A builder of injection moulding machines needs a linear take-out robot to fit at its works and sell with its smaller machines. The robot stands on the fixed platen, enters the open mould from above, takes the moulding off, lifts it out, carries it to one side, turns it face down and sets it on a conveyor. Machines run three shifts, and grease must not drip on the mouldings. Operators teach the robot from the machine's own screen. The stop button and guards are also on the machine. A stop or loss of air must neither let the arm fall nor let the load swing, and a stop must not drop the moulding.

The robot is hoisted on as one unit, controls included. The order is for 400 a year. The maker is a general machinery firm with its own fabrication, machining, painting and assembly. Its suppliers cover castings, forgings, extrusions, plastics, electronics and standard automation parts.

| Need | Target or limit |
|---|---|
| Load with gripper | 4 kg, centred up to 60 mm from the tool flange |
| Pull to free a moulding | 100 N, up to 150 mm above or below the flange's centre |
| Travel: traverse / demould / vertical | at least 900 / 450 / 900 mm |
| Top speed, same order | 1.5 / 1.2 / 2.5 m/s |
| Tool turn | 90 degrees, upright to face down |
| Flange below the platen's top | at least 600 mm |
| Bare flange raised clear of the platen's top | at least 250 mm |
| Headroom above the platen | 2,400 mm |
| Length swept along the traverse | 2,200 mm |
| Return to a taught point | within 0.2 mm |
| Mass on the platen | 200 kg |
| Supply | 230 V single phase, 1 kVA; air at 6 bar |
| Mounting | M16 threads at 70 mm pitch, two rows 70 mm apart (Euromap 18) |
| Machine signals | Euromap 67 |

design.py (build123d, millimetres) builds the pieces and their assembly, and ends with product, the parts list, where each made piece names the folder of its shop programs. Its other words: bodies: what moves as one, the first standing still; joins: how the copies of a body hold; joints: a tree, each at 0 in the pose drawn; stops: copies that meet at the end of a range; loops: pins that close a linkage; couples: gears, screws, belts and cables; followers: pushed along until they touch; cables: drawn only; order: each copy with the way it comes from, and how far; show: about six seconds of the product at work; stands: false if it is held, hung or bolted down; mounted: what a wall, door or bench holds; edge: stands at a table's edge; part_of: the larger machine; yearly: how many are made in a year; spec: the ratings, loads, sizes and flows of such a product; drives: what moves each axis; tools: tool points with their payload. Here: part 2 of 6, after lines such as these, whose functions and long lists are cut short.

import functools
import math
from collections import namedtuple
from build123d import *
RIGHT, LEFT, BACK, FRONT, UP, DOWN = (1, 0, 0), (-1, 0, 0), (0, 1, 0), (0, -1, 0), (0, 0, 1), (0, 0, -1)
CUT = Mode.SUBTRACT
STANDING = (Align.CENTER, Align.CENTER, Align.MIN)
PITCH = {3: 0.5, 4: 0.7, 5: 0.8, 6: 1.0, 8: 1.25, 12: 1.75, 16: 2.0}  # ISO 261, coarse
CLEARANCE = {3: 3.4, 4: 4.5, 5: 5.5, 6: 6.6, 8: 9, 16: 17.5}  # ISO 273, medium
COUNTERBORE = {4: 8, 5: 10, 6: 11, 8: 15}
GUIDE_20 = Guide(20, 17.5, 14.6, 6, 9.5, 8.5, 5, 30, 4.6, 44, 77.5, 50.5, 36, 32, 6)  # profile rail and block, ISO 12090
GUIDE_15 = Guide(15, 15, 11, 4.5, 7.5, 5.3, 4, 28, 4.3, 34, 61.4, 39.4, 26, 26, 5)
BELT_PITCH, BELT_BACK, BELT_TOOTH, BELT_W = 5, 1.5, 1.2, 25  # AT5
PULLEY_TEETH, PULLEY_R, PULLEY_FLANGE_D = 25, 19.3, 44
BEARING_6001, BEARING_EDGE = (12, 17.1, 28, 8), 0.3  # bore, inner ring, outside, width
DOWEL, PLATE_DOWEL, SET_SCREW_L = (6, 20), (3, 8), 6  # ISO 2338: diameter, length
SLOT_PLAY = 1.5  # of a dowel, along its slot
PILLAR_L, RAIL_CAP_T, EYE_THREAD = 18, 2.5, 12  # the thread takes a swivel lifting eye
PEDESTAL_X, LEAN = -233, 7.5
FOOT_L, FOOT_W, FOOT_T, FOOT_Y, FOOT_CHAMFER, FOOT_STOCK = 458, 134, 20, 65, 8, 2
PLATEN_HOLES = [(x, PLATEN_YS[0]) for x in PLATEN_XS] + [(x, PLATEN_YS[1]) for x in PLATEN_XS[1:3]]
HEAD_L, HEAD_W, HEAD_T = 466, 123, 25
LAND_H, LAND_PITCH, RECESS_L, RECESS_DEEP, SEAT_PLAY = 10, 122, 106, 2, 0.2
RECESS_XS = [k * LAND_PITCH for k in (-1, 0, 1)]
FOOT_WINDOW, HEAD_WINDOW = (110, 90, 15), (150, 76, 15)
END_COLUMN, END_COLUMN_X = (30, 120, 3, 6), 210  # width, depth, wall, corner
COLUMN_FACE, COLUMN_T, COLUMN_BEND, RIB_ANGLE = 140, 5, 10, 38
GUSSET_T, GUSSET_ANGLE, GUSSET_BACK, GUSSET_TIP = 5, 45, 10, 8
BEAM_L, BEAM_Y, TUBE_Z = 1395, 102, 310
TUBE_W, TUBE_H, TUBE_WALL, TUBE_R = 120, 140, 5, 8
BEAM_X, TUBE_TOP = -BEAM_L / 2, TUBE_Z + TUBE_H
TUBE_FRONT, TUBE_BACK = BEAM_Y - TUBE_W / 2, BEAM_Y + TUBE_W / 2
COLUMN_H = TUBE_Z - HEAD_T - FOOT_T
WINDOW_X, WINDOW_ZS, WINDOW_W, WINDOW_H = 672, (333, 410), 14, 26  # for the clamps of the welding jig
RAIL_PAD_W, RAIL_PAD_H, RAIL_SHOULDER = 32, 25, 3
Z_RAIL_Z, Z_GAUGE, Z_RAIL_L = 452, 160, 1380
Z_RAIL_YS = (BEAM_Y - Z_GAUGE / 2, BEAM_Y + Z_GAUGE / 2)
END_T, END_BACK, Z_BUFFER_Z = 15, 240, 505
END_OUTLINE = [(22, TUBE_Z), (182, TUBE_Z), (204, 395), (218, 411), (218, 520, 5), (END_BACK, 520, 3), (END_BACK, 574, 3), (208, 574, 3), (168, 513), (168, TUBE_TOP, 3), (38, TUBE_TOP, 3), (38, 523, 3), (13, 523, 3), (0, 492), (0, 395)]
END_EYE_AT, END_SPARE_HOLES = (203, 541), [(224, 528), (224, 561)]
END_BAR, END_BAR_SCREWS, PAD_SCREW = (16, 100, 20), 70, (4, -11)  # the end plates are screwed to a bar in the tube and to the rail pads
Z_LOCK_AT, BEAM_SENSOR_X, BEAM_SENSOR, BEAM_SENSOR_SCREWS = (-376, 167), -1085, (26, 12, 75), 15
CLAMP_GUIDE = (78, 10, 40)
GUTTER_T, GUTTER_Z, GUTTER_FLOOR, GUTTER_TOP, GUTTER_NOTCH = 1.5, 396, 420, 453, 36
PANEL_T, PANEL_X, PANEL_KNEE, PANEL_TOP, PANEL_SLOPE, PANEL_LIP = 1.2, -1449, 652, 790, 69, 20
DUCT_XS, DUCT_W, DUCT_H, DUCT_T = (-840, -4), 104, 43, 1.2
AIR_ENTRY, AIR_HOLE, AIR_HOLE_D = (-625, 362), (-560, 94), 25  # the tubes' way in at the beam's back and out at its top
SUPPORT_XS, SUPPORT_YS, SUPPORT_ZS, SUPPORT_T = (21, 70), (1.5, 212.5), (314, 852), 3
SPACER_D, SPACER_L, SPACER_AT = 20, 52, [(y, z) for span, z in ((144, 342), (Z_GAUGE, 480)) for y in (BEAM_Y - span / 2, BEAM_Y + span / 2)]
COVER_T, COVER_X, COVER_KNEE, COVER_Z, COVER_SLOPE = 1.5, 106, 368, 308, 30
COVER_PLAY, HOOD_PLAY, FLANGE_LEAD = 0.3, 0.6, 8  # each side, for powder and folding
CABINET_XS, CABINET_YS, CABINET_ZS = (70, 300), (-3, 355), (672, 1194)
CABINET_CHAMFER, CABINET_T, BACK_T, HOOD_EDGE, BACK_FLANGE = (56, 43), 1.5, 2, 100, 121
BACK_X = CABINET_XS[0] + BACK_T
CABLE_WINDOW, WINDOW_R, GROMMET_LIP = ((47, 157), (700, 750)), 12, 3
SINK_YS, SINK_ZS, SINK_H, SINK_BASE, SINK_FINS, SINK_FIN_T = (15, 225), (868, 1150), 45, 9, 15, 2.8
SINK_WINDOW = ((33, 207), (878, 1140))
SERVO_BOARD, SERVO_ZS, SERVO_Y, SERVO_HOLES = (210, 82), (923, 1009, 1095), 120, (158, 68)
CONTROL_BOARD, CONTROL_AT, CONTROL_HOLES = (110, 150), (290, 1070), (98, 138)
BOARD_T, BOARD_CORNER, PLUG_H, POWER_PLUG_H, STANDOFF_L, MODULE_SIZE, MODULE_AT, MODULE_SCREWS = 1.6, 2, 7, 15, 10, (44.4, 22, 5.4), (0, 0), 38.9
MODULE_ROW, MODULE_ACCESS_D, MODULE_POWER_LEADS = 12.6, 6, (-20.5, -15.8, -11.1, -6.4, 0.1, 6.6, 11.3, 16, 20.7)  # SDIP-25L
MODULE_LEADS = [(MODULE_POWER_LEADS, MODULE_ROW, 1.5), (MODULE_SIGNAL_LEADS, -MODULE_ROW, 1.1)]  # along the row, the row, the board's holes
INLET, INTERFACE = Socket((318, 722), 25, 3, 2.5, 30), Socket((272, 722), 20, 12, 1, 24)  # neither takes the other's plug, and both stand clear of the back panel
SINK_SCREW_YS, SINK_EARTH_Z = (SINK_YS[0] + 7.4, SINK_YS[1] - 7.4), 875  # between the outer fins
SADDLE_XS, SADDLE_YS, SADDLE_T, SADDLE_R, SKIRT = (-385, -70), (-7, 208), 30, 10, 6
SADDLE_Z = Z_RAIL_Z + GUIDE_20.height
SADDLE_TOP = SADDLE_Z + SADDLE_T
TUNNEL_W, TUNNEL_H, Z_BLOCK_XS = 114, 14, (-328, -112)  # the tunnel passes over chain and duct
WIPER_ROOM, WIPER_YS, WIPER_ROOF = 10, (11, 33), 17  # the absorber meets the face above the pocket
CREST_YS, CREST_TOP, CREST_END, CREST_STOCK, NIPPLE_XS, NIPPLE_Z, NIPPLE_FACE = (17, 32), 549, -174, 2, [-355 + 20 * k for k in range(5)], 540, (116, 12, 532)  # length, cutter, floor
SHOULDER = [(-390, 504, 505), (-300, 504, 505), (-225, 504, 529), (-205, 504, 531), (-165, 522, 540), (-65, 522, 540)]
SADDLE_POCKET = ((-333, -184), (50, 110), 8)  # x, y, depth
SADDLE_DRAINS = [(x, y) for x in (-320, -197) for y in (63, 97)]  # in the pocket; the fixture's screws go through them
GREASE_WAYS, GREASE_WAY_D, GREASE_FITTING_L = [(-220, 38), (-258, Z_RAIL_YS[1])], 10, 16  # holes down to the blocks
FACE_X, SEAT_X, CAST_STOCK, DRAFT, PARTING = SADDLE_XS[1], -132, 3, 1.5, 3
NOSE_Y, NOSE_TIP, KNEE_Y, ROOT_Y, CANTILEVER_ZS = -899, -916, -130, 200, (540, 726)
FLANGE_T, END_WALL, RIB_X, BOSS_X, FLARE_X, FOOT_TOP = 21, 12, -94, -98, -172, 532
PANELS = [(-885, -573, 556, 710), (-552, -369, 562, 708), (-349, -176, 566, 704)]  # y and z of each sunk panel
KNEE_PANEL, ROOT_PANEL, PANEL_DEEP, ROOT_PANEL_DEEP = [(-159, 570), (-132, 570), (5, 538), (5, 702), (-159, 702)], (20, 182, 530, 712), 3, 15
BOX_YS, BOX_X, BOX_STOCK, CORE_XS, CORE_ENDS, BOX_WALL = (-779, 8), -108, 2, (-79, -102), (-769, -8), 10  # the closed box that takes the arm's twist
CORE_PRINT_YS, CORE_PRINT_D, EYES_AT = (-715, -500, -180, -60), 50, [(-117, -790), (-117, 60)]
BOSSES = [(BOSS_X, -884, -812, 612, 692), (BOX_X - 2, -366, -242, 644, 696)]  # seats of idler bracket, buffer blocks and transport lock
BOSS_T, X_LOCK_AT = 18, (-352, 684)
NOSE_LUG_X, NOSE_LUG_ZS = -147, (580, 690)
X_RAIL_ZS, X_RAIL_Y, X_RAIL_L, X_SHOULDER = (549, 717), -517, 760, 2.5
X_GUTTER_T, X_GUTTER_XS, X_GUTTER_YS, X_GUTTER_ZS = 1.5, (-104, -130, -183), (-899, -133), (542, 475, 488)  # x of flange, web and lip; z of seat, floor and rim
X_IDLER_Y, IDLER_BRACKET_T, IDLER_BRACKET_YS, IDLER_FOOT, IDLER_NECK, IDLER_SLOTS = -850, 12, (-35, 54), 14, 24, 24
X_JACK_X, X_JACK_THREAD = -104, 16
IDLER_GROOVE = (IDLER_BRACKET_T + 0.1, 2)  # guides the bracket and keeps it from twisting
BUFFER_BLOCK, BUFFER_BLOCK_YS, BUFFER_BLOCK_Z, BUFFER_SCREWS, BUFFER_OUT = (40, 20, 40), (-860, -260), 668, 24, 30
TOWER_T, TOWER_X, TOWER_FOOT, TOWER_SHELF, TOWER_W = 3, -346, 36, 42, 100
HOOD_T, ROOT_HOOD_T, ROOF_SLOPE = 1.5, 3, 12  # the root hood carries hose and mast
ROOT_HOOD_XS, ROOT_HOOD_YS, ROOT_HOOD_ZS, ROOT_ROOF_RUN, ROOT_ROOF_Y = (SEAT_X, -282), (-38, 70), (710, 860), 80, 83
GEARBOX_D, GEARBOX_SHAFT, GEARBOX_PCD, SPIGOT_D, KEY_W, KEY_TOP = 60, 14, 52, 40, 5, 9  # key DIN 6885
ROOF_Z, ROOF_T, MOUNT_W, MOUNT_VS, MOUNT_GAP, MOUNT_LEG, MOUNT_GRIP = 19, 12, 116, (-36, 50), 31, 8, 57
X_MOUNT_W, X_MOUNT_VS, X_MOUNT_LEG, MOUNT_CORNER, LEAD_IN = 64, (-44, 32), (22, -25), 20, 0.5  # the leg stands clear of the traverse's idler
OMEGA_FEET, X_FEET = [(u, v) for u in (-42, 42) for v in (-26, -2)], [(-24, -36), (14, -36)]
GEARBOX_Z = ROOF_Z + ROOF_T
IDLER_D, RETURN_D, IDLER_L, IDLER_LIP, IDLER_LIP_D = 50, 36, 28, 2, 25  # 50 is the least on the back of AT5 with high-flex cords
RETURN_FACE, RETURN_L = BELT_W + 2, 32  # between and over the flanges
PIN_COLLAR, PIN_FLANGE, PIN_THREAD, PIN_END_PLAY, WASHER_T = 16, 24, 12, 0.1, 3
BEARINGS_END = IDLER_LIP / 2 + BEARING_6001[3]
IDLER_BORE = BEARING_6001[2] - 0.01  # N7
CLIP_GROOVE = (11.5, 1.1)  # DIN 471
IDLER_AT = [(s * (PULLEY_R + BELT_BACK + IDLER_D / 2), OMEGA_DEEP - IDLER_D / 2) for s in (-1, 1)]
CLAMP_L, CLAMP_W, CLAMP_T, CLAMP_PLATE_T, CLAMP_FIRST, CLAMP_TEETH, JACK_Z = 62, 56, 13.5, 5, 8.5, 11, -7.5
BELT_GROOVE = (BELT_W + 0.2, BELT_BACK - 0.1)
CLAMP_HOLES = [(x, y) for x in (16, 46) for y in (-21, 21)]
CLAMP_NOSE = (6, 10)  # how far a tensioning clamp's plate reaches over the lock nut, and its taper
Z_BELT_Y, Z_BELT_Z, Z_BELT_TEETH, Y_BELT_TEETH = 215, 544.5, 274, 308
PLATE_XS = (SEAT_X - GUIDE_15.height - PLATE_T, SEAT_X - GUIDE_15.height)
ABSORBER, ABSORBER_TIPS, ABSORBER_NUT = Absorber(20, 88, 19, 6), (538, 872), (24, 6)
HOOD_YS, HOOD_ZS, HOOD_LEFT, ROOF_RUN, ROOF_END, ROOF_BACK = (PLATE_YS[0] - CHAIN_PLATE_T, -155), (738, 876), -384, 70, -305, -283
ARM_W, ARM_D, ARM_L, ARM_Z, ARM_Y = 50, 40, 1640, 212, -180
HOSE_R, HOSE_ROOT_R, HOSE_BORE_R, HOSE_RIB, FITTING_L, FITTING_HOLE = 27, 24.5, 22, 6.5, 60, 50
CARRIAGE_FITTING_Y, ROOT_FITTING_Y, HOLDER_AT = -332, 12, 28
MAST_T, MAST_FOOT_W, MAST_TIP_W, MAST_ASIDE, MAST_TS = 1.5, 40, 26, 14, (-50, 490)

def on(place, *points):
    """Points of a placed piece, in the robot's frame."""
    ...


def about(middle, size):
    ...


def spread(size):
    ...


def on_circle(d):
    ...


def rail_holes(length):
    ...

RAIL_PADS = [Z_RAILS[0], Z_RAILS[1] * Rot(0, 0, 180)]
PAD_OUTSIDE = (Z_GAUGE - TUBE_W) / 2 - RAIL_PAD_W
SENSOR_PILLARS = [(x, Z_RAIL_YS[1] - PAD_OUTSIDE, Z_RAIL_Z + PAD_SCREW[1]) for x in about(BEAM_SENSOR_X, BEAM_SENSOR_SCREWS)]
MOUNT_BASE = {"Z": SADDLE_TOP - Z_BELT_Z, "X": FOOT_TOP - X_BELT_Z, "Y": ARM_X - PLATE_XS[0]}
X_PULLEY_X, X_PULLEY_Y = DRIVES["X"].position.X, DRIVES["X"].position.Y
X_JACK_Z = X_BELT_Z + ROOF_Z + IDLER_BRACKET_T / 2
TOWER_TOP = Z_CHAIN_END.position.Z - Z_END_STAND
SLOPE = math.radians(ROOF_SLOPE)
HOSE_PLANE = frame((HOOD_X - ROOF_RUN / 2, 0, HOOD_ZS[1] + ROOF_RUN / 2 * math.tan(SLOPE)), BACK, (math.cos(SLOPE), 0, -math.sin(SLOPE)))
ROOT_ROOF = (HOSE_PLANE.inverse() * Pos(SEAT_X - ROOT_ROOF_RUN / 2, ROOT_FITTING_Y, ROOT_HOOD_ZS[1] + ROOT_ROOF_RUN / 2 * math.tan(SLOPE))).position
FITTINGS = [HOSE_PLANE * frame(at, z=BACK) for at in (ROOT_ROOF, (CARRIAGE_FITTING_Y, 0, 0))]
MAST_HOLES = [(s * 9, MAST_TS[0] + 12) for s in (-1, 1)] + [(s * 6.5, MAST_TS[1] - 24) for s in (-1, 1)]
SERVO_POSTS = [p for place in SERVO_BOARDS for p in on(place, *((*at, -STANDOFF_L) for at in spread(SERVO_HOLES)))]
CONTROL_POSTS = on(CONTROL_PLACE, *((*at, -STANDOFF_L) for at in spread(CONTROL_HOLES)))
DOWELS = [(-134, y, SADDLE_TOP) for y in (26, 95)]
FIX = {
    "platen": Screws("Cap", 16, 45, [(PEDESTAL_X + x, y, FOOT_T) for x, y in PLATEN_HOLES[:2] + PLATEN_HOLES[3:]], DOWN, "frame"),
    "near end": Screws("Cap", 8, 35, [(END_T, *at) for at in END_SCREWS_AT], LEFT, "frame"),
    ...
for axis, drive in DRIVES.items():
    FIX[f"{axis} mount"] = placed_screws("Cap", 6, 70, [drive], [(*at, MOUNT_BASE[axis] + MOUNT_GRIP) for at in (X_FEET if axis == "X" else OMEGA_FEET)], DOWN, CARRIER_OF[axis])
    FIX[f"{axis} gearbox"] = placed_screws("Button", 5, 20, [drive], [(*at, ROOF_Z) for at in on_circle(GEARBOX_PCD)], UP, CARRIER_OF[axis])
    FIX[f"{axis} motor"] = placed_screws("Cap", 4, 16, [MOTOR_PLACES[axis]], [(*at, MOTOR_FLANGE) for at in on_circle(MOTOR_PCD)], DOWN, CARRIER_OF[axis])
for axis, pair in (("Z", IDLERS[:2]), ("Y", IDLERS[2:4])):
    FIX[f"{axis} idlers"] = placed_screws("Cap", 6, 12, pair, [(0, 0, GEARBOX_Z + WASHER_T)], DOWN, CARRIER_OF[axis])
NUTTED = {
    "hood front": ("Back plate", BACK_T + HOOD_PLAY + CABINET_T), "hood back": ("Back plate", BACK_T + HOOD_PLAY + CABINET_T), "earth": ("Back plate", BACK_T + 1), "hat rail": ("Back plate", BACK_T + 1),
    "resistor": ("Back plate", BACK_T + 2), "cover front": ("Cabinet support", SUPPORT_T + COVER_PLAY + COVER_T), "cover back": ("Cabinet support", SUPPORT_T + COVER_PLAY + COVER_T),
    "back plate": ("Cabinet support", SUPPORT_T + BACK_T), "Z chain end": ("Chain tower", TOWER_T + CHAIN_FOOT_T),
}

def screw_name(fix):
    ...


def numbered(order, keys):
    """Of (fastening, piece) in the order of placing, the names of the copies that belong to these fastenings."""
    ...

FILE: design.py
def screws_of(*keys):
    return numbered([(key, screw_name(fix)) for key, fix in FIX.items() for _ in fix.seats], keys)


def nuts_of(*keys):
    return numbered([(key, f"Weld nut M{FIX[key].d}") for key in NUTTED for _ in FIX[key].seats], keys)


# ================================================================ features
def datum(*origin):
    """Sizes inside are read in the robot's frame; the piece gets its own origin at this point."""
    return Locations(-Vector(*origin))


def block(xs, ys, zs, mode=Mode.ADD):
    with Locations((min(xs), min(ys), min(zs))):
        Box(abs(xs[1] - xs[0]), abs(ys[1] - ys[0]), abs(zs[1] - zs[0]), align=Align.MIN, mode=mode)


def rounded(us, vs, r=0):
    return [(us[0], vs[0], r), (us[1], vs[0], r), (us[1], vs[1], r), (us[0], vs[1], r)]


def outline(corners):
    """A sketch through (u, v) or (u, v, radius)."""
    with BuildSketch(mode=Mode.PRIVATE) as sketch:
        Polygon(*(c[:2] for c in corners), align=None)
        for u, v, r in (c for c in corners if len(c) > 2 and c[2]):
            fillet(sketch.vertices().sort_by_distance((u, v, 0))[0], r)
    return sketch.sketch


def prism(axis, section, span, mode=Mode.ADD, taper=0, blend=0):
    """A sketch or list of corners, extruded along x (y, z), y (x, z) or z (x, y); blend rounds the edges of its smaller end."""
    plane, sign = {"x": (Plane.YZ, 1), "y": (Plane.XZ, -1), "z": (Plane.XY, 1)}[axis]
    sketch = outline(section) if isinstance(section, list) else section
    with BuildPart(mode=Mode.PRIVATE) as bar:
        with BuildSketch(plane.offset(sign * span[0])):
            add(sketch)
        extrude(amount=sign * (span[1] - span[0]), taper=taper)
        if blend:
            fillet(bar.faces().filter_by(plane).sort_by(SortBy.AREA)[0].edges(), blend)
    add(bar.part, mode=mode)


def turned(profile, mode=Mode.ADD, arc=360):
    """A list of corners (radius, z), revolved about z."""
    sketch = outline(profile)
    with BuildPart(mode=Mode.PRIVATE) as body:
        with BuildSketch(Plane.XZ):
            add(sketch)
        revolve(axis=Axis.Z, revolution_arc=arc)
    add(body.part, mode=mode)


def folded(line, t):
    """The section of a sheet whose one face follows the line and whose metal lies to the left; the inner radius is one thickness."""
    ways = [(Vector(*b) - Vector(*a)).normalized() for a, b in zip(line, line[1:])]
    near, far = [], []
    for point, a, b in zip(line, [ways[0], *ways], [*ways, ways[-1]]):
        across, turn = Vector(-a.Y - b.Y, a.X + b.X) * (t / (1 + a.dot(b))), a.cross(b).Z
        radii = (0, 0) if abs(turn) < 1e-9 else (2 * t, t) if turn > 0 else (t, 2 * t)
        near.append((*point, radii[0]))
        far.append((point[0] + across.X, point[1] + across.Y, radii[1]))
    return near + far[::-1]


def rod(points, way, d, length, mode=Mode.ADD):
    with Locations(*(Location(Plane(p, z_dir=way)) for p in points)):
        Cylinder(d / 2, length, align=STANDING, mode=mode)


def drill(points, way, d, depth):
    rod(points, way, d, depth, CUT)


def tap(points, way, d, depth):
    """A thread, and the core hole that runs on under it."""
    drill(points, way, d, depth)
    drill(points, way, d - PITCH[d], depth + 3 * PITCH[d])


def lead_in(points, way, d):
    with Locations(*(Location(Plane(p, z_dir=way)) for p in points)):
        Cone(d / 2 + LEAD_IN, d / 2, LEAD_IN, align=STANDING, mode=CUT)


def seat(points, way, d, depth):
    """A reamed or bored hole, H7."""
    drill(points, way, d, depth)
    lead_in(points, way, d)


def dowel_hole(points, way, dowel, spare=0):
    """Blind, so that the dowel can't work through: reamed for half its length, drilled a little further."""
    d, length = dowel
    drill(points, way, round(d - 0.2, 1), length / 2 + spare + 1.5)
    seat(points, way, d, length / 2 + spare)


def dowel_slot(points, way, along_line, d, depth):
    """For the second of two dowels: close across the line between them, free along it."""
    with BuildPart(mode=Mode.PRIVATE) as slots:
        with BuildSketch(*(Plane(p, along_line, way) for p in points)):
            SlotCenterToCenter(SLOT_PLAY, d)
        extrude(amount=depth)
    add(slots.part, mode=CUT)


def dowel_pair(points, way, dowel):
    """A hole and a slot for two dowels that are fast in the other piece."""
    dowel_hole(points[:1], way, dowel, 0.5)
    dowel_slot(points[1:], way, Vector(points[1]) - Vector(points[0]), dowel[0], dowel[1] / 2 + 0.5)


def clear_for(*keys):
    for fix in map(FIX.get, keys):
        drill(fix.seats, fix.way, CLEARANCE[fix.d], fix.length)


def sink_for(*keys):
    clear_for(*keys)
    for fix in map(FIX.get, keys):
        drill(fix.seats, -Vector(fix.way), COUNTERBORE[fix.d], 15)


def tap_for(*keys, through=0):
    for fix in map(FIX.get, keys):
        tap(fix.seats, fix.way, fix.d, fix.length + (through or math.ceil(2 * PITCH[fix.d])))


# ================================================================ pedestal and beam: one weldment
def window(length, width, r):
    return rounded(about(0, length), about(0, width), r)


def make_foot_plate():
    with BuildPart() as plate:
        block(about(0, FOOT_L), about(0, FOOT_W), (0, FOOT_T))
        chamfer(plate.edges().filter_by(Axis.Z), FOOT_CHAMFER)
        prism("z", window(*FOOT_WINDOW), (0, FOOT_T), CUT)
        drill([(x, y - FOOT_Y, 0) for x, y in PLATEN_HOLES], UP, CLEARANCE[16], FOOT_T)
    return plate.part


def make_head_plate():
    """The beam's seat. Four lands rise flush from its edges and cradle the tube, which is welded to them; long recesses lie between."""
    top = HEAD_T + LAND_H
    with BuildPart() as plate:
        prism("z", window(HEAD_L, HEAD_W, 1), (0, top))
        prism("z", window(*HEAD_WINDOW), (0, top), CUT)
        prism("x", rounded(about(0, TUBE_W + SEAT_PLAY), (HEAD_T, HEAD_T + TUBE_H), TUBE_R), about(0, HEAD_L), CUT)
        for x in RECESS_XS:
            block(about(x, RECESS_L), about(0, HEAD_W), (HEAD_T - RECESS_DEEP, top), CUT)
    return plate.part


def box_section(w, h, wall, r):
    with BuildSketch(mode=Mode.PRIVATE) as section:
        RectangleRounded(w, h, r)
        RectangleRounded(w - 2 * wall, h - 2 * wall, r - wall, mode=CUT)
    return section.sketch


def make_end_column():
    """A box tube along z, with both ends sawn at the pedestal's lean."""
    with BuildPart() as tube:
        prism("z", box_section(*END_COLUMN), about(0, 2 * COLUMN_H))
        Box(400, 400, COLUMN_H, rotation=(LEAN, 0, 0), mode=Mode.INTERSECT)
    return tube.part


COLUMN_FRONT, BAY_END = -END_COLUMN[1] / 2, END_COLUMN_X - END_COLUMN[0] / 2


def make_middle_column():
    """A folded plate: a wide face in front, and on each side a rib that slants back through the bay to an end column. Its ends follow the lean."""
    lean, turn, r = math.radians(LEAN), math.radians(RIB_ANGLE), COLUMN_BEND + COLUMN_T
    flat, centre = COLUMN_FACE / 2 - r * math.tan(turn / 2), COLUMN_FRONT + r
    rib = (BAY_END - flat - r * math.sin(turn)) / math.cos(turn)
    low, high = ((z + y * math.sin(lean)) / math.cos(lean) for y, z in zip((centre - COLUMN_BEND * math.cos(turn), COLUMN_FRONT), about(0, COLUMN_H)))
    rise = rib * math.sin(turn) * math.tan(lean)
    with BuildPart() as column:
        block((0, flat), (COLUMN_FRONT, COLUMN_FRONT + COLUMN_T), (low, high))
        with Locations(Pos(flat, centre) * Rot(0, 0, -90)):
            turned(rounded((COLUMN_BEND, r), (low, high)), arc=RIB_ANGLE)
        with Locations(Pos(flat, centre) * Rot(0, 0, RIB_ANGLE)):
            prism("y", [(0, low), (rib, low + rise), (rib, high + rise), (0, high)], (-r, -COLUMN_BEND))
        mirror(about=Plane.YZ)
    return column.part


def make_pedestal_gusset():
    """Slopes down and back under the head plate in the cabinet's bay, between rib and end column. Its clipped tips vent the corner."""
    closes = math.cos(math.radians(GUSSET_ANGLE - LEAN)) / math.tan(math.radians(RIB_ANGLE))
    wide = BAY_END - COLUMN_FACE / 2 - GUSSET_BACK / math.tan(math.radians(RIB_ANGLE))
    long, nose = (wide - GUSSET_TIP) / closes, GUSSET_TIP * closes - wide
    with BuildPart() as gusset:
        prism("z", [(0, 0), (0, long), (-GUSSET_TIP, long), (nose, GUSSET_TIP), (nose, 0)], (-GUSSET_T, 0))
    return gusset.part


TUBE_AT = (BEAM_X, BEAM_Y, TUBE_Z + TUBE_H / 2)


def make_beam_tube():
    with BuildPart() as tube:
        prism("x", box_section(TUBE_W, TUBE_H, TUBE_WALL, TUBE_R), about(0, BEAM_L))
        with datum(TUBE_AT):
            for x in about(BEAM_X, 2 * WINDOW_X):
                for z in WINDOW_ZS:
                    prism("y", rounded(about(x, WINDOW_W), about(z, WINDOW_H), 3.5), about(TUBE_FRONT, 4 * TUBE_WALL), CUT)
            tap_for("gutter", "panel foot", "duct", "Z chain root", "air unit")
            drill([(*AIR_HOLE, TUBE_TOP)], DOWN, AIR_HOLE_D, TUBE_WALL)
            drill([(AIR_ENTRY[0], TUBE_BACK, AIR_ENTRY[1])], FRONT, AIR_HOLE_D, TUBE_WALL)
    return tube.part


def make_rail_pad():
    """The rail lies on z = 0 with its middle on y = 0, against the shoulder. Both pads are drilled alike."""
    back = RAIL_PADS[1].inverse()
    with BuildPart() as pad:
        block(about(0, BEAM_L), (PAD_OUTSIDE, PAD_OUTSIDE + RAIL_PAD_W), (RAIL_SHOULDER - RAIL_PAD_H, RAIL_SHOULDER))
        block(about(0, BEAM_L), (PAD_OUTSIDE, GUIDE_20.rail_w / 2), (0, RAIL_SHOULDER), CUT)
        tap([(x, 0, 0) for x in rail_holes(Z_RAIL_L)], DOWN, GUIDE_20.screw, 13)
        for x, way in zip(about(0, BEAM_L), (RIGHT, LEFT)):
            tap([(x, *PAD_SCREW)], way, 8, 23)
        tap(on(back, *SENSOR_PILLARS), BACK, 4, 8)
        tap(on(back, (*Z_LOCK_AT, Z_RAIL_Z + RAIL_SHOULDER)), DOWN, 6, 15)  # for the transport lock
    return pad.part


def make_end_bar():
    thick, length, high = END_BAR
    with BuildPart() as bar:
        block((0, thick), about(0, length), (0, high))
        drill([(0, y, high / 2) for y in about(0, END_BAR_SCREWS)], RIGHT, 8, thick)
    return bar.part


END_AT = (0, BEAM_Y, TUBE_Z)


def end_plate(near):
    """Goes on after the rails' seats are milled; its joint face is left bare."""
    with BuildPart() as plate, datum(END_AT):
        prism("x", END_OUTLINE, (0, END_T))
        drill([(0, y, Z_BUFFER_Z) for y in Z_RAIL_YS], RIGHT, ABSORBER.thread, END_T)
        drill([(0, *at) for at in SPACER_AT], RIGHT, 8, END_T)
        drill([(0, *at) for at in END_SPARE_HOLES], RIGHT, CLEARANCE[5], END_T)
        clear_for("near end", "Z belt end")
        tap_for("panel ends")
        if near:
            tap_for("frame earth")
        else:
            drill([(0, *END_EYE_AT)], RIGHT, EYE_THREAD, END_T)
    return plate.part


def make_near_end_plate():
    return end_plate(True)


def make_far_end_plate():
    return end_plate(False)


CLAMP_GUIDE_AT = (-BEAM_L, Z_BELT_Y + CLAMP_T, Z_BELT_Z)


def make_clamp_guide():
    """The far belt clamp slides on it, so that the jack screw isn't bent."""
    length, thick, high = CLAMP_GUIDE
    with BuildPart() as guide:
        block((0, length), (0, thick), about(0, high))
    return guide.part


GUTTER_AT = (BEAM_X, TUBE_FRONT, GUTTER_FLOOR)


def make_gutter():
    """Catches the grease under the front rail."""
    with BuildPart() as gutter, datum(GUTTER_AT):
        prism("x", folded([(0, GUTTER_TOP), (0, GUTTER_FLOOR), (TUBE_FRONT - GUTTER_T, GUTTER_FLOOR), (TUBE_FRONT - GUTTER_T, GUTTER_Z)], GUTTER_T), about(BEAM_X, BEAM_L - 2))
        for x in (0, -BEAM_L):
            block(about(x, 2 * GUTTER_NOTCH), (TUBE_FRONT - 6, TUBE_FRONT), (GUTTER_Z, GUTTER_TOP), CUT)
        clear_for("gutter")
    return gutter.part


PANEL_AT = (BEAM_X, END_BACK, GUTTER_FLOOR)


def make_back_panel():
    """Guards the traverse belt and the chain from behind."""
    back, skirt = END_BACK + PANEL_T, GUTTER_FLOOR + 15
    with BuildPart() as panel, datum(PANEL_AT):
        prism("x", folded([(TUBE_BACK + PANEL_T, GUTTER_Z), (TUBE_BACK + PANEL_T, GUTTER_FLOOR), (back, GUTTER_FLOOR), (back, PANEL_TOP - PANEL_T), (back + PANEL_LIP, PANEL_TOP - PANEL_T)], PANEL_T), about(BEAM_X, BEAM_L - 40))  # foot and lip
        slope_top = PANEL_TOP - 8
        prism("y", [(END_T, skirt, 2), (END_T, slope_top, 2), (PANEL_X + PANEL_SLOPE - 4, slope_top), (PANEL_X, PANEL_KNEE), (PANEL_X, skirt, 2)], (END_BACK, back))
        clear_for("panel foot", "panel ends")
    return panel.part


DUCT_AT = (sum(DUCT_XS) / 2, BEAM_Y, TUBE_TOP)


def make_cable_duct():
    a, b = about(BEAM_Y, DUCT_W)
    with BuildPart() as duct, datum(DUCT_AT):
        prism("x", folded([(a, TUBE_TOP + DUCT_H), (a, TUBE_TOP), (b, TUBE_TOP), (b, TUBE_TOP + DUCT_H)], DUCT_T), DUCT_XS)
        clear_for("duct")
        drill([(*AIR_HOLE, TUBE_TOP)], UP, AIR_HOLE_D + 2 * GROMMET_LIP + 2, DUCT_T)
    return duct.part


# ================================================================ cabinet
SUPPORT_AT = (SUPPORT_XS[1], sum(SUPPORT_YS) / 2, SUPPORT_ZS[0])


def make_cabinet_support():
    (x0, x1), (y0, y1), top = SUPPORT_XS, SUPPORT_YS, SUPPORT_ZS[1]
    with BuildPart() as support, datum(SUPPORT_AT):
        prism("z", folded([(x0, y0), (x1, y0), (x1, y1), (x0, y1)], SUPPORT_T), SUPPORT_ZS)
        prism("y", [(x0, top - 24), (x0 + 12, top), (x0, top)], SUPPORT_YS, CUT)
        prism("x", rounded(*CABLE_WINDOW, WINDOW_R), (x1 - SUPPORT_T, x1), CUT)
        drill([(x1, *at) for at in SPACER_AT], LEFT, CLEARANCE[8], SUPPORT_T)
        drill([(x1, y, Z_BUFFER_Z) for y in Z_RAIL_YS], LEFT, ABSORBER.thread + 2, SUPPORT_T)  # the ends of the absorbers pass through
        clear_for("cover front", "cover back", "back plate")
        drill(FIX["hat rail"].seats[:1], LEFT, 13, 2 * SUPPORT_T)  # round a weld nut of the back plate
        drill([(x1 - 13, y0, 704)], BACK, 4.5, SUPPORT_T)
    return support.part


def make_support_spacer():
    """Welded to the support."""
    r, bore = SPACER_D / 2, CLEARANCE[8] / 2
    with BuildPart() as spacer:
        turned([(bore, 0), (r - 0.5, 0), (r, 0.5), (r, SPACER_L - 0.5), (r - 0.5, SPACER_L), (bore, SPACER_L)])
    return spacer.part


COVER_AT = (COVER_X, sum(SUPPORT_YS) / 2, CABINET_ZS[0])


def make_lower_cover():
    y0, y1, top, edge = SUPPORT_YS[0] - COVER_PLAY - COVER_T, SUPPORT_YS[1] + COVER_PLAY + COVER_T, CABINET_ZS[0] - 0.5, SUPPORT_XS[0]
    heel = COVER_X - (COVER_KNEE - COVER_Z) * math.tan(math.radians(COVER_SLOPE))
    with BuildPart() as cover, datum(COVER_AT):
        prism("z", folded([(edge, y0), (COVER_X, y0), (COVER_X, y1), (edge, y1)], COVER_T), (COVER_KNEE + 2, top))
        prism("y", folded([(edge + 3, COVER_Z), (heel, COVER_Z), (COVER_X, COVER_KNEE), (COVER_X, top)], COVER_T), (y0 + 2 * COVER_T + 0.5, y1 - 2 * COVER_T - 0.5))
        for y in (y0, y1 - COVER_T):  # the sides follow the slope
            prism("y", [(edge, COVER_Z, 3), (heel, COVER_Z), (COVER_X - 4, COVER_KNEE - 7), (COVER_X - 4, COVER_KNEE + 2), (edge, COVER_KNEE + 2)], (y, y + COVER_T))
        clear_for("cover front", "cover back")
    return cover.part


CABINET_AT = (CABINET_XS[0], sum(CABINET_YS) / 2, CABINET_ZS[0])


def cabinet_line(edge, inset=0):
    """The hood's plan, from one free edge round to the other."""
    (y0, y1), x, (dx, dy) = CABINET_YS, CABINET_XS[1], CABINET_CHAMFER
    half = math.atan2(dy, dx) / 2
    side, front = inset * math.tan(half), inset * math.tan(math.pi / 4 - half)
    return [(edge, y0 + inset), (x - dx - side, y0 + inset), (x - inset, y0 + dy + front), (x - inset, y1 - dy - front), (x - dx - side, y1 - inset), (edge, y1 - inset)]


def make_cabinet_hood():
    with BuildPart() as hood, datum(CABINET_AT):
        prism("z", folded(cabinet_line(HOOD_EDGE), CABINET_T), CABINET_ZS)
        clear_for("hood front", "hood back")
    return hood.part


def make_cabinet_lid():
    with BuildPart() as lid, datum(CABINET_AT):
        prism("z", [(*p, CABINET_T) for p in cabinet_line(CABINET_XS[0] + 0.5, CABINET_T)], (CABINET_ZS[0], CABINET_ZS[0] + CABINET_T))
    return lid.part


def make_cabinet_floor():
    with BuildPart() as floor:
        add(make_cabinet_lid())
        with datum(CABINET_AT):
            drill([(170, 110, CABINET_ZS[0])], UP, 6, CABINET_T)  # drain and breather
    return floor.part


def make_back_plate():
    x, y0, y1 = CABINET_XS[0], CABINET_YS[0] + CABINET_T + HOOD_PLAY, CABINET_YS[1] - CABINET_T - HOOD_PLAY
    zs = CABINET_ZS[0] + 2.5, CABINET_ZS[1] - 2.5
    with BuildPart() as plate, datum(CABINET_AT):
        prism("z", folded([(BACK_FLANGE, y1), (x, y1), (x, y0), (BACK_FLANGE, y0)], BACK_T), zs)
        for z, s in zip(zs, (1, -1)):  # they lead the hood on
            prism("y", [(BACK_FLANGE, z), (BACK_FLANGE - FLANGE_LEAD, z), (BACK_FLANGE, z + s * FLANGE_LEAD)], (y0, y1), CUT)
        prism("x", rounded(*CABLE_WINDOW, WINDOW_R), (x, BACK_X), CUT)
        prism("x", rounded(*SINK_WINDOW, 3), (x, BACK_X), CUT)
        for socket in (INLET, INTERFACE):
            drill([(x, *socket.at)], RIGHT, socket.thread + 0.5, BACK_T)
        clear_for("back plate", "heat sink", "sink earth", "hood front", "hood back", "earth", "hat rail", "resistor")
        drill(CONTROL_POSTS, LEFT, CLEARANCE[3], BACK_T)
    return plate.part


SINK_AT = (CABINET_XS[0], sum(SINK_YS) / 2, SINK_ZS[0])


def heat_sink_section():
    """About its origin: the face that takes the modules on x = 0, the fins towards -x."""
    half = (SINK_YS[1] - SINK_YS[0]) / 2
    step = (2 * half - SINK_FIN_T) / (SINK_FINS - 1)
    corners = [(0, half), (0, -half)]
    for k in range(SINK_FINS):
        y = k * step - half
        corners += [(-SINK_BASE, y)] * (k > 0) + [(-SINK_H, y), (-SINK_H, y + SINK_FIN_T)] + [(-SINK_BASE, y + SINK_FIN_T)] * (k < SINK_FINS - 1)
    return corners


def make_heat_sink():
    with BuildPart() as sink:
        prism("z", heat_sink_section(), (0, SINK_ZS[1] - SINK_ZS[0]))
        with datum(SINK_AT):
            tap_for("heat sink", "sink earth", through=4)
            drill([(46, SINK_YS[0], SINK_EARTH_Z)], BACK, CLEARANCE[4], SINK_FIN_T)
            tap_for("modules", through=5)
            tap(SERVO_POSTS, LEFT, 3, SINK_BASE + 1)
    return sink.part


def board(size, holes, *others):
    with BuildPart() as pcb:
        prism("z", rounded(about(0, size[0]), about(0, size[1]), BOARD_CORNER), (0, BOARD_T))
        drill([(*at, 0) for at in spread(holes)], UP, 3.2, BOARD_T)
        for points, d in others:
            drill(points, UP, d, BOARD_T)
    return pcb.part

def make_servo_board():
    """The power module's screws are reached through it, so board and module come off as one."""
    return board(SERVO_BOARD, SERVO_HOLES, *(([(x, y, 0) for x in xs], d) for xs, y, d in MODULE_LEADS), ([(x, 0, 0) for x in about(MODULE_AT[0], MODULE_SCREWS)], MODULE_ACCESS_D))


def make_control_board():
    return board(CONTROL_BOARD, CONTROL_HOLES)


# ================================================================ saddle and cantilever
SADDLE_AT = (SADDLE_XS[1], BEAM_Y, SADDLE_Z)


SADDLE_PARTING = SADDLE_Z + TUNNEL_H
BLOCK_EDGE = Z_RAIL_YS[0] - GUIDE_20.block_w / 2


def shoulder_section(x):
    """Skirt, front face, shoulder and crest at x; between two rows the heights ease from one to the other."""
    a, b = next((a, b) for a, b in zip(SHOULDER, SHOULDER[1:]) if x <= b[0])
    ease = (1 - math.cos(math.pi * (x - a[0]) / (b[0] - a[0]))) / 2
    roll, cove = (u + (v - u) * ease for u, v in zip(a[1:], b[1:]))
    slope, skirt, deck = math.tan(math.radians(DRAFT)), SADDLE_Z - SKIRT, SADDLE_TOP + CAST_STOCK
    face = lambda z: SADDLE_YS[0] + abs(z - SADDLE_PARTING) * slope
    crest = lambda z, k: CREST_YS[k] + (2 * k - 1) * (CREST_STOCK + (CREST_TOP - z) * slope)
    heel = BEAM_Y - TUNNEL_W / 2 + 5
    return outline([(face(skirt), skirt, 2), (heel, skirt), (heel, deck - 3), (crest(deck + 1, 1), deck + 1, 4), (crest(CREST_TOP, 1), CREST_TOP, 4), (crest(CREST_TOP, 0), CREST_TOP, 4), (crest(cove, 0), cove, 8), (face(roll), roll, 7), (SADDLE_YS[0], SADDLE_PARTING)])


@functools.cache
def saddle_casting():
    """A deck on two runners. Its rounded front sweeps up into a crest for the grease nipples, and on into the cantilever's knee. It parts at the tunnel's roof."""
    (x0, x1), (y0, y1), deck, stations = SADDLE_XS, SADDLE_YS, SADDLE_TOP + CAST_STOCK, range(SHOULDER[0][0], SHOULDER[-1][0] + 1, 13)
    slope = math.tan(math.radians(DRAFT))
    grow, (t0, t1), below = (Z_BUFFER_Z - SADDLE_PARTING) * slope, about(BEAM_Y, TUNNEL_W), 2 * TUNNEL_H
    with BuildPart(mode=Mode.PRIVATE) as plan:
        for z in (CREST_TOP + 5, SADDLE_Z - 2 * SKIRT):
            prism("z", rounded((x0 - grow, x1 + grow), (y0 - 0.5, y1), SADDLE_R), (SADDLE_PARTING, z), taper=DRAFT)
    with BuildPart(mode=Mode.PRIVATE) as body:
        loft([Plane.YZ.offset(x) * shoulder_section(x).face() for x in stations])
        block((x0 - 2, x1 + 2), (CREST_YS[0] + 5, y1 + 2), (SADDLE_Z - CAST_STOCK, deck))
        add(plan.part, mode=Mode.INTERSECT)
        prism("x", [(t0, SADDLE_PARTING, 3), (t1, SADDLE_PARTING, 3), (t1 + below * slope, SADDLE_PARTING - below), (t0 - below * slope, SADDLE_PARTING - below)], (x0 - 5, x1 + 5), CUT)
        top, end = CREST_TOP + 5, CREST_END + CAST_STOCK
        prism("y", [(end, top), (end + 3, deck, 5), (x1 + 5, deck), (x1 + 5, top)], (y0 - 5, t0), CUT)
        prism("y", [(x0 - 5, deck + 4), (x0 + 22, top), (x0 - 5, top)], (y0 - 5, t0), CUT)
        prism("z", rounded(*SADDLE_POCKET[:2], 12), (deck, SADDLE_TOP - SADDLE_POCKET[2]), CUT, taper=8, blend=4)
    with BuildPart() as casting, datum(SADDLE_AT):
        add(body.part)
    return casting.part


def make_saddle():
    """The front blocks lie against its skirt. A grease line leaves the back of each nipple."""
    (x0, x1), (y0, y1), (length, cutter, floor) = about(sum(SADDLE_XS) / 2, 340), about(sum(SADDLE_YS) / 2, 230), NIPPLE_FACE
    with BuildPart() as saddle:
        add(saddle_casting())
        with datum(SADDLE_AT):
            block((x0, x1), (BLOCK_EDGE, y1), (SADDLE_Z - 2 * SKIRT, SADDLE_Z), CUT)
            prism("z", [(x0, CREST_YS[1]), (CREST_END, CREST_YS[1]), (CREST_END, y0), (x1, y0), (x1, y1), (x0, y1)], (SADDLE_TOP, CREST_TOP + 1), CUT)
            prism("z", rounded(about(NIPPLE_XS[2], length), (CREST_YS[0] - cutter - 1, CREST_YS[0]), cutter / 2), (floor, CREST_TOP + 1), CUT)
            prism("z", rounded(about(FACE_X, 2 * WIPER_ROOM), WIPER_YS, 5), (SADDLE_Z, SADDLE_TOP - WIPER_ROOF), CUT)
            drill([(x, CREST_YS[0], NIPPLE_Z) for x in NIPPLE_XS], BACK, 6, CREST_YS[1] - CREST_YS[0])
            sink_for("Z blocks")
            tap_for("cantilever", "tower", "Z mount", through=22)
            dowel_hole(DOWELS, DOWN, DOWEL)
            drill([(*Z_LOCK_AT, SADDLE_TOP)], DOWN, CLEARANCE[6], SADDLE_T)  # an M6 screw locks the traverse for transport
            drill([(*at, SADDLE_TOP) for at in GREASE_WAYS], DOWN, GREASE_WAY_D, SADDLE_T)
            drill([(*at, SADDLE_TOP) for at in SADDLE_DRAINS], DOWN, CLEARANCE[6], SADDLE_T)
    return saddle.part


CANTILEVER_AT = (FACE_X, 0, SADDLE_TOP)
MOTOR_NOTCH, IDLER_NOTCH = (-100, (108, ROOT_Y + 15)), (-157, 172)  # for the demould drive, and for the traverse's idler
FOOT_SEAT = ((FLARE_X - 20, BOSS_X), (8, ROOT_Y + 12))
RAIL_SEAT_W, RAIL_SEAT_ENDS = 40, (KNEE_Y - 5, 80)
RAIL_SEAT_ZS = [z + s * (RAIL_SEAT_W - GUIDE_15.rail_w) / 2 for z, s in zip(X_RAIL_ZS, (-1, 1))]  # each rail lies against a shoulder on its inner side
JACK_ROOM = ((BOX_YS[0] - 20, BOX_YS[0]), about(X_JACK_Z, 40))
IDLER_GROOVE_YS = (BOSSES[0][1] - 4, BOSSES[0][2] + 4)
KNEE_SLOPE = (CANTILEVER_ZS[0] - SADDLE_TOP) / (SADDLE_YS[0] - KNEE_Y)


def root_panel(mode=Mode.ADD):
    prism("x", rounded(ROOT_PANEL[:2], ROOT_PANEL[2:], 8), (FACE_X, FACE_X - ROOT_PANEL_DEEP), mode, taper=8, blend=4)


@functools.cache
def cantilever_core():
    """The hollow of the box, and the prints that carry its core; they leave windows in the inner wall."""
    (y0, y1), low, top = CORE_ENDS, CANTILEVER_ZS[0] + BOX_WALL, CANTILEVER_ZS[1] - BOX_WALL
    x, *ys, z0, z1 = BOSSES[1]
    with BuildPart() as core, datum(CANTILEVER_AT):
        prism("x", [(y0, low, 10), (KNEE_Y, low), (y1, low - (y1 - KNEE_Y) * KNEE_SLOPE, 10), (y1, top, 10), (y0, top, 10)], CORE_XS)
        fillet([edge for face in core.faces().filter_by(Plane.YZ) for edge in face.edges()], 4)
        prism("x", rounded((ys[0] - 6, ys[1] + 6), (z0 - 6, z1 + 6), 12), (CORE_XS[1], x + BOSS_T), CUT, taper=30)
        for y in CORE_PRINT_YS:
            prism("x", rounded(about(y, CORE_PRINT_D), about(sum(CANTILEVER_ZS) / 2, 1.5 * CORE_PRINT_D), 20), (CORE_XS[1], CORE_XS[1] - CORE_PRINT_D), taper=3)
    return core.part


@functools.cache
def cantilever_casting():
    """A cored box with two ribs for the rails, open at nose and root; it is drawn along -x, with stock on its seats."""
    (low, top), foot, rim, edge = CANTILEVER_ZS, SADDLE_TOP - CAST_STOCK, SEAT_X - CAST_STOCK, FACE_X - PARTING
    middle, floor, roof, back = (low + top) / 2, low + FLANGE_T, top - FLANGE_T, ROOT_Y - END_WALL
    side = [(NOSE_Y, top, 5), (NOSE_TIP, middle, 5), (NOSE_Y, low, 5), (KNEE_Y, low), (SADDLE_YS[0] + CAST_STOCK / KNEE_SLOPE, foot), (ROOT_Y, foot, 5), (ROOT_Y, top, 5)]
    nose = lambda inset: [(NOSE_Y + END_WALL + inset, roof - inset, 8), (NOSE_TIP + END_WALL + 2 + inset, middle), (NOSE_Y + END_WALL + inset, floor + inset, 8)]
    box_front, root_floor = BOX_YS[0] - BOX_STOCK, FOOT_TOP + 4
    with BuildPart() as casting:
        with datum(CANTILEVER_AT):
            prism("x", side, (edge, FLARE_X), taper=1)
            prism("x", side, (edge, FACE_X), taper=30)
            prism("z", [(rim, NOSE_TIP - 10), (rim, KNEE_Y + 15), (FLARE_X - 1, KNEE_Y + 70), (FLARE_X - 1, NOSE_TIP - 10)], (foot - 5, top + 5), CUT)
            prism("y", [(rim, top + 5), (rim, low + 55), (FLARE_X - 1, low + 12), (FLARE_X - 1, top + 5)], (KNEE_Y, ROOT_Y + 5), CUT)
            prism("x", [(NOSE_Y - 5, NOSE_LUG_ZS[1]), (NOSE_TIP + 1.5, middle), (NOSE_Y - 5, NOSE_LUG_ZS[0]), (NOSE_Y + 6, NOSE_LUG_ZS[0]), (NOSE_TIP + END_WALL - 1, middle), (NOSE_Y + 6, NOSE_LUG_ZS[1])], (rim, NOSE_LUG_X), taper=DRAFT)
            prism("x", [*nose(0), (KNEE_Y, floor), (-38, root_floor), (back, root_floor, 8), (back, roof, 8)], (BOX_X, FLARE_X - 2), CUT, taper=-DRAFT, blend=2.5)
            prism("x", [*nose(3), (box_front, floor + 3, 8), (box_front, roof - 3, 8)], (BOX_X, RIB_X), CUT, taper=3, blend=3)
            prism("x", rounded((BOX_YS[1], back - 3), (root_floor + 3, roof - 3), 8), (BOX_X, RIB_X), CUT, taper=3, blend=3)
            for (x, y0, y1, z0, z1), base in zip(BOSSES, (RIB_X, BOX_X)):
                prism("x", rounded((y0, y1), (z0, z1), 6), (base, x - 2), taper=10)
            prism("x", rounded(MOTOR_NOTCH[1], (root_floor + 6, top + 10)), (MOTOR_NOTCH[0], FLARE_X - 2), CUT, taper=-3)
            prism("z", [IDLER_NOTCH, (IDLER_NOTCH[0], ROOT_Y + 5), (FLARE_X - 5, ROOT_Y + 5), (FLARE_X - 5, IDLER_NOTCH[1] - 20)], (foot - 5, low + 20), CUT)
            for y0, y1, z0, z1 in PANELS:
                prism("x", rounded((y0, y1), (z0, z1), 6), (FACE_X, FACE_X - PANEL_DEEP), CUT, taper=30, blend=3)
            prism("x", [(*p, 6) for p in KNEE_PANEL], (FACE_X, FACE_X - PANEL_DEEP), CUT, taper=30, blend=3)
            root_panel(CUT)
        add(cantilever_core(), mode=CUT)
    return casting.part


def make_cantilever():
    with BuildPart() as arm:
        add(cantilever_casting())
        with datum(CANTILEVER_AT):
            for x, zs in ((SEAT_X - X_SHOULDER, X_RAIL_ZS), (SEAT_X, RAIL_SEAT_ZS)):
                for y, z in zip(RAIL_SEAT_ENDS, zs):
                    block((x, FLARE_X), (NOSE_TIP, y), about(z, RAIL_SEAT_W), CUT)
                    drill([(x, y, z)], LEFT, RAIL_SEAT_W, x - FLARE_X)
            for x, y0, y1, z0, z1 in BOSSES:
                block((x, x - 3), (y0, y1), (z0, z1), CUT)
            block((BOSS_X, BOSS_X + IDLER_GROOVE[1]), IDLER_GROOVE_YS, about(X_JACK_Z, IDLER_GROOVE[0]), CUT)
            prism("x", rounded(*JACK_ROOM, 9.9), (BOSS_X + IDLER_GROOVE[1], BOX_X - 1), CUT)  # the jack screw's head bears on the end of the box
            block((FLARE_X - 5, FACE_X + 5), (KNEE_Y, ROOT_Y + 5), (SADDLE_TOP - 10, SADDLE_TOP), CUT)
            prism("x", rounded(FOOT_SEAT[1], (FOOT_TOP, FOOT_TOP + 21), 10), FOOT_SEAT[0], CUT)
            clear_for("cantilever")
            drill([(*FIX["cantilever"].seats[0][:2], CANTILEVER_ZS[1] + 1)], DOWN, COUNTERBORE[8], 2 * FLANGE_T)  # for the driver
            seat(DOWELS[:1], UP, DOWEL[0], FOOT_TOP - SADDLE_TOP)
            dowel_slot(DOWELS[1:], UP, BACK, DOWEL[0], DOWEL[1] / 2 + 0.5)
            block((X_GUTTER_XS[0] + 1, SEAT_X - 5), (NOSE_TIP, KNEE_Y - 1), (CANTILEVER_ZS[0] - 10, X_GUTTER_ZS[0]), CUT)  # the gutter's seat
            tap_for("X rails", "X gutter", "idler bracket", "buffer blocks", "root hood")
            drill([(BOSSES[1][0], *X_LOCK_AT)], RIGHT, 8, BOSS_T)
            drill([(*at, CANTILEVER_ZS[1]) for at in EYES_AT], DOWN, EYE_THREAD, FLANGE_T + 1)
            drill([(x, y, SADDLE_TOP) for x, y, _ in FIX["X mount"].seats], UP, 6, FOOT_TOP - SADDLE_TOP)
    return arm.part


X_GUTTER_AT = (SEAT_X, sum(X_GUTTER_YS) / 2, X_GUTTER_ZS[0])


def make_cantilever_gutter():
    """Catches what drips from the demould rails and the carriage plate. Its ends are closed."""
    (edge, web, lip), (top, floor, rim), t = X_GUTTER_XS, X_GUTTER_ZS, X_GUTTER_T
    with BuildPart() as gutter, datum(X_GUTTER_AT):
        prism("y", folded([(edge, top), (web, top), (web, floor), (lip, floor), (lip, rim)], t), X_GUTTER_YS)
        for y in (X_GUTTER_YS[0], X_GUTTER_YS[1] - t):
            prism("y", [(lip - t / 2, rim), (lip - t / 2, floor - t / 2, 2), (web + t / 2, floor - t / 2, 2), (web + t / 2, rim)], (y, y + t))
        clear_for("X gutter")
    return gutter.part


def drive_mount(axis):
    """Carries a gearbox over its pulley; drawn in the drive's frame."""
    base, omega = MOUNT_BASE[axis], axis != "X"
    us, vs = about(0, MOUNT_W if omega else X_MOUNT_W), MOUNT_VS if omega else X_MOUNT_VS
    feet = [(*at, base) for at in (OMEGA_FEET if omega else X_FEET)]
    with BuildPart() as mount:
        block(us, vs, (base, GEARBOX_Z))
        block(us, (MOUNT_LEG if omega else X_MOUNT_LEG[1], vs[1]), (base, ROOF_Z), CUT)
        if omega:
            prism("z", rounded(about(0, 2 * MOUNT_GAP), (-MOUNT_GAP, vs[1]), MOUNT_CORNER), (base, ROOF_Z), CUT)
            drill([(*at, ROOF_Z) for at in IDLER_AT], UP, BEARING_6001[0], ROOF_T)
        else:
            block((X_MOUNT_LEG[0], us[1]), vs, (base, ROOF_Z), CUT)
        seat([(0, 0, GEARBOX_Z)], DOWN, SPIGOT_D, ROOF_T)
        drill([(*at, ROOF_Z) for at in on_circle(GEARBOX_PCD)], UP, CLEARANCE[5], ROOF_T)
        drill(feet, UP, CLEARANCE[6], MOUNT_GRIP)
        drill([(u, v, z + MOUNT_GRIP) for u, v, z in feet], UP, COUNTERBORE[6], 50)
    return mount.part


def make_z_drive_mount():
    return drive_mount("Z")


def make_x_drive_mount():
    return drive_mount("X")


def make_y_drive_mount():
    return drive_mount("Y")


def roller(rim):
    """rim: its outside from the middle to one end. A bearing is pressed into each end, against the lip in the middle."""
    (r, half), bore = rim[-1], IDLER_BORE / 2
    end = [*rim[:-1], (r, half - 0.5), (r - 0.5, half), (bore + LEAD_IN, half), (bore, half - LEAD_IN), (bore, IDLER_LIP / 2), (IDLER_LIP_D / 2, IDLER_LIP / 2)]
    with BuildPart() as wheel:
        turned(end + [(r, -z) for r, z in end[::-1]])
    return wheel.part


def make_idler_roller():
    """Runs on the belt's back."""
    return roller([(IDLER_D / 2, IDLER_L / 2)])


def make_return_roller():
    """Runs on the teeth of the demould belt, and guides it between two flanges."""
    return roller([(RETURN_D / 2, RETURN_FACE / 2), (PULLEY_FLANGE_D / 2, RETURN_FACE / 2), (PULLEY_FLANGE_D / 2, RETURN_L / 2)])


def make_idler_pin():
    r, w, top, (groove, wide) = BEARING_6001[0] / 2, BEARINGS_END, GEARBOX_Z - 1, CLIP_GROOVE
    with BuildPart() as pin:
        turned([(0, -w - 3), (r - 0.5, -w - 3), (r, -w - 2.5), (r, -w - wide), (groove / 2, -w - wide), (groove / 2, -w), (r, -w), (r, w + PIN_END_PLAY, BEARING_EDGE), (PIN_COLLAR / 2, w + PIN_END_PLAY),
                (PIN_COLLAR / 2, w + 1), (PIN_FLANGE / 2, w + 1), (PIN_FLANGE / 2, ROOF_Z), (r - 0.02, ROOF_Z), (r - 0.02, top - 0.5), (r - 0.52, top), (0, top)])
        tap([(0, 0, top)], DOWN, 6, PIN_THREAD)
    return pin.part


def make_idler_bracket():
    """About the idler's axis. A jack screw in the end of its foot tensions the demould belt, and the screws in its slots hold it down."""
    foot, (y0, y1), neck = BOSS_X + IDLER_GROOVE[1] - X_PULLEY_X, IDLER_BRACKET_YS, IDLER_NECK / 2
    with BuildPart() as bracket:
        prism("z", [(foot, y0), (foot, y1), (foot - IDLER_FOOT, y1), (foot - IDLER_FOOT, neck, 3.2), (-neck, neck, 8), (-neck, -neck, 8), (foot - IDLER_FOOT, -neck, 3.2), (foot - IDLER_FOOT, y0)], (0, IDLER_BRACKET_T))
        seat([(0, 0, 0)], UP, BEARING_6001[0], IDLER_BRACKET_T)
        with BuildSketch(Plane.YZ.offset(foot)):
            with Locations(*((s * IDLER_SLOTS, IDLER_BRACKET_T / 2) for s in (-1, 1))):
                SlotOverall(12.6, CLEARANCE[6])
        extrude(amount=-IDLER_FOOT, mode=CUT)
        tap([(X_JACK_X - X_PULLEY_X, y1, IDLER_BRACKET_T / 2)], FRONT, 6, X_JACK_THREAD)
    return bracket.part


def make_buffer_block():
    length, width, height = BUFFER_BLOCK
    with BuildPart() as stop:
        block((0, length), about(0, width), about(0, height))
        drill([(0, 0, s * BUFFER_SCREWS / 2) for s in (-1, 1)], RIGHT, CLEARANCE[6], length)
        drill([(BUFFER_OUT, -width / 2, 0)], BACK, 6, width)
    return stop.part


def make_belt_clamp():
    """The belt's back lies flush with z = 0 and its teeth in the grooves; a screw in the end draws it tight."""
    with BuildPart() as clamp:
        block((0, CLAMP_L), about(0, CLAMP_W), (-CLAMP_T, 0))
        block((0, CLAMP_L), about(0, BELT_GROOVE[0]), (-BELT_GROOVE[1], 0), CUT)
        with BuildSketch():
            with Locations(*((CLAMP_FIRST + k * BELT_PITCH, 0) for k in range(CLAMP_TEETH))):
                SlotOverall(BELT_W + 4.5, 3.4, rotation=90)
        extrude(amount=-BELT_BACK - BELT_TOOTH - 0.1, mode=CUT)
        drill([(*at, 0) for at in CLAMP_HOLES], DOWN, 5, CLAMP_T)
        tap([(0, 0, JACK_Z)], RIGHT, 6, 15)
    return clamp.part


def clamp_plate(corners):
    with BuildPart() as plate:
        prism("z", corners, (0, CLAMP_PLATE_T))
        drill([(*at, 0) for at in CLAMP_HOLES], UP, CLEARANCE[5], CLAMP_PLATE_T)
    return plate.part


def make_clamp_plate():
    return clamp_plate(rounded((0, CLAMP_L), about(0, CLAMP_W), 3))


def make_tension_plate():
    """The plate of a clamp that a jack screw pulls."""
    (nose, taper), half = CLAMP_NOSE, CLAMP_W / 2
    side = [(-nose, half - taper, 3), (taper - nose, half, 3), (CLAMP_L, half, 3)]
    return clamp_plate(side + [(x, -y, r) for x, y, r in side[::-1]])


TOWER_AT = (TOWER_X, BEAM_Y, SADDLE_TOP)


def make_chain_tower():
    with BuildPart() as tower, datum(TOWER_AT):
        prism("y", folded([(TOWER_X - TOWER_FOOT, SADDLE_TOP), (TOWER_X, SADDLE_TOP), (TOWER_X, TOWER_TOP - TOWER_T), (TOWER_X + TOWER_SHELF, TOWER_TOP - TOWER_T)], TOWER_T), about(BEAM_Y, TOWER_W))
        clear_for("tower", "Z chain end")
    return tower.part


def roof_line(x, zs, run, end):
    """A hood's wall, its sloping roof and the level part, as far as end."""
    ridge = zs[1] + run * math.tan(SLOPE)
    return [(x, zs[0]), (x, zs[1]), (x - run, ridge), (end, ridge)]


ROOT_HOOD_AT = (SEAT_X, ROOT_FITTING_Y, ROOT_HOOD_ZS[0])
ROOT_LINE = roof_line(SEAT_X, ROOT_HOOD_ZS, ROOT_ROOF_RUN, ROOT_HOOD_XS[1]) + [(ROOT_HOOD_XS[1], HOOD_ZS[0])]


def make_root_hood():
    with BuildPart() as hood, datum(ROOT_HOOD_AT):
        prism("y", folded(ROOT_LINE, ROOT_HOOD_T), ROOT_HOOD_YS)
        with Locations(HOSE_PLANE):  # the flange for the mast
            prism("z", folded([(ROOT_ROOF_Y, MAST_TS[0]), (ROOT_ROOF_Y, ROOT_ROOF.Y), (ROOT_HOOD_YS[1] - 1, ROOT_ROOF.Y)], ROOT_HOOD_T), about(MAST_ASIDE + 4, MAST_FOOT_W + 12))
        with Locations(FITTINGS[0]):
            drill([(0, 0, 0)], DOWN, FITTING_HOLE + 0.5, ROOT_HOOD_T)
        drill([(SEAT_X, y, z) for y, z in ((26, 832), (31, 839))], LEFT, 3.5, ROOT_HOOD_T)
        clear_for("root hood", "mast")
    return hood.part


def make_root_hood_front():
    with BuildPart() as front, datum(ROOT_HOOD_AT):
        prism("y", [(SEAT_X, HOOD_ZS[0] - 10), *((*p, 2 * ROOT_HOOD_T) for p in ROOT_LINE[1:-1]), (ROOT_HOOD_XS[1], HOOD_ZS[0] - 10)], (ROOT_HOOD_YS[0] - HOOD_T, ROOT_HOOD_YS[0]))
    return front.part


def make_mast():
    """A leaf of spring strip that holds the hose up and bows after it."""
    (t0, t1), foot, tip = MAST_TS, MAST_FOOT_W / 2, MAST_TIP_W / 2
    with BuildPart() as mast:
        prism("z", [(-foot, t0, 3), (foot, t0, 3), (foot, 0), (tip, t1, 3), (-tip, t1, 3), (-foot, 0)], (0, MAST_T))
        drill([(*at, 0) for at in MAST_HOLES[:2]], UP, CLEARANCE[5], MAST_T)
        drill([(*at, 0) for at in MAST_HOLES[2:]], UP, CLEARANCE[4], MAST_T)
    return mast.part


# ================================================================ carriage
PLATE_AT = (PLATE_XS[1], ARM_Y, sum(X_RAIL_ZS) / 2)
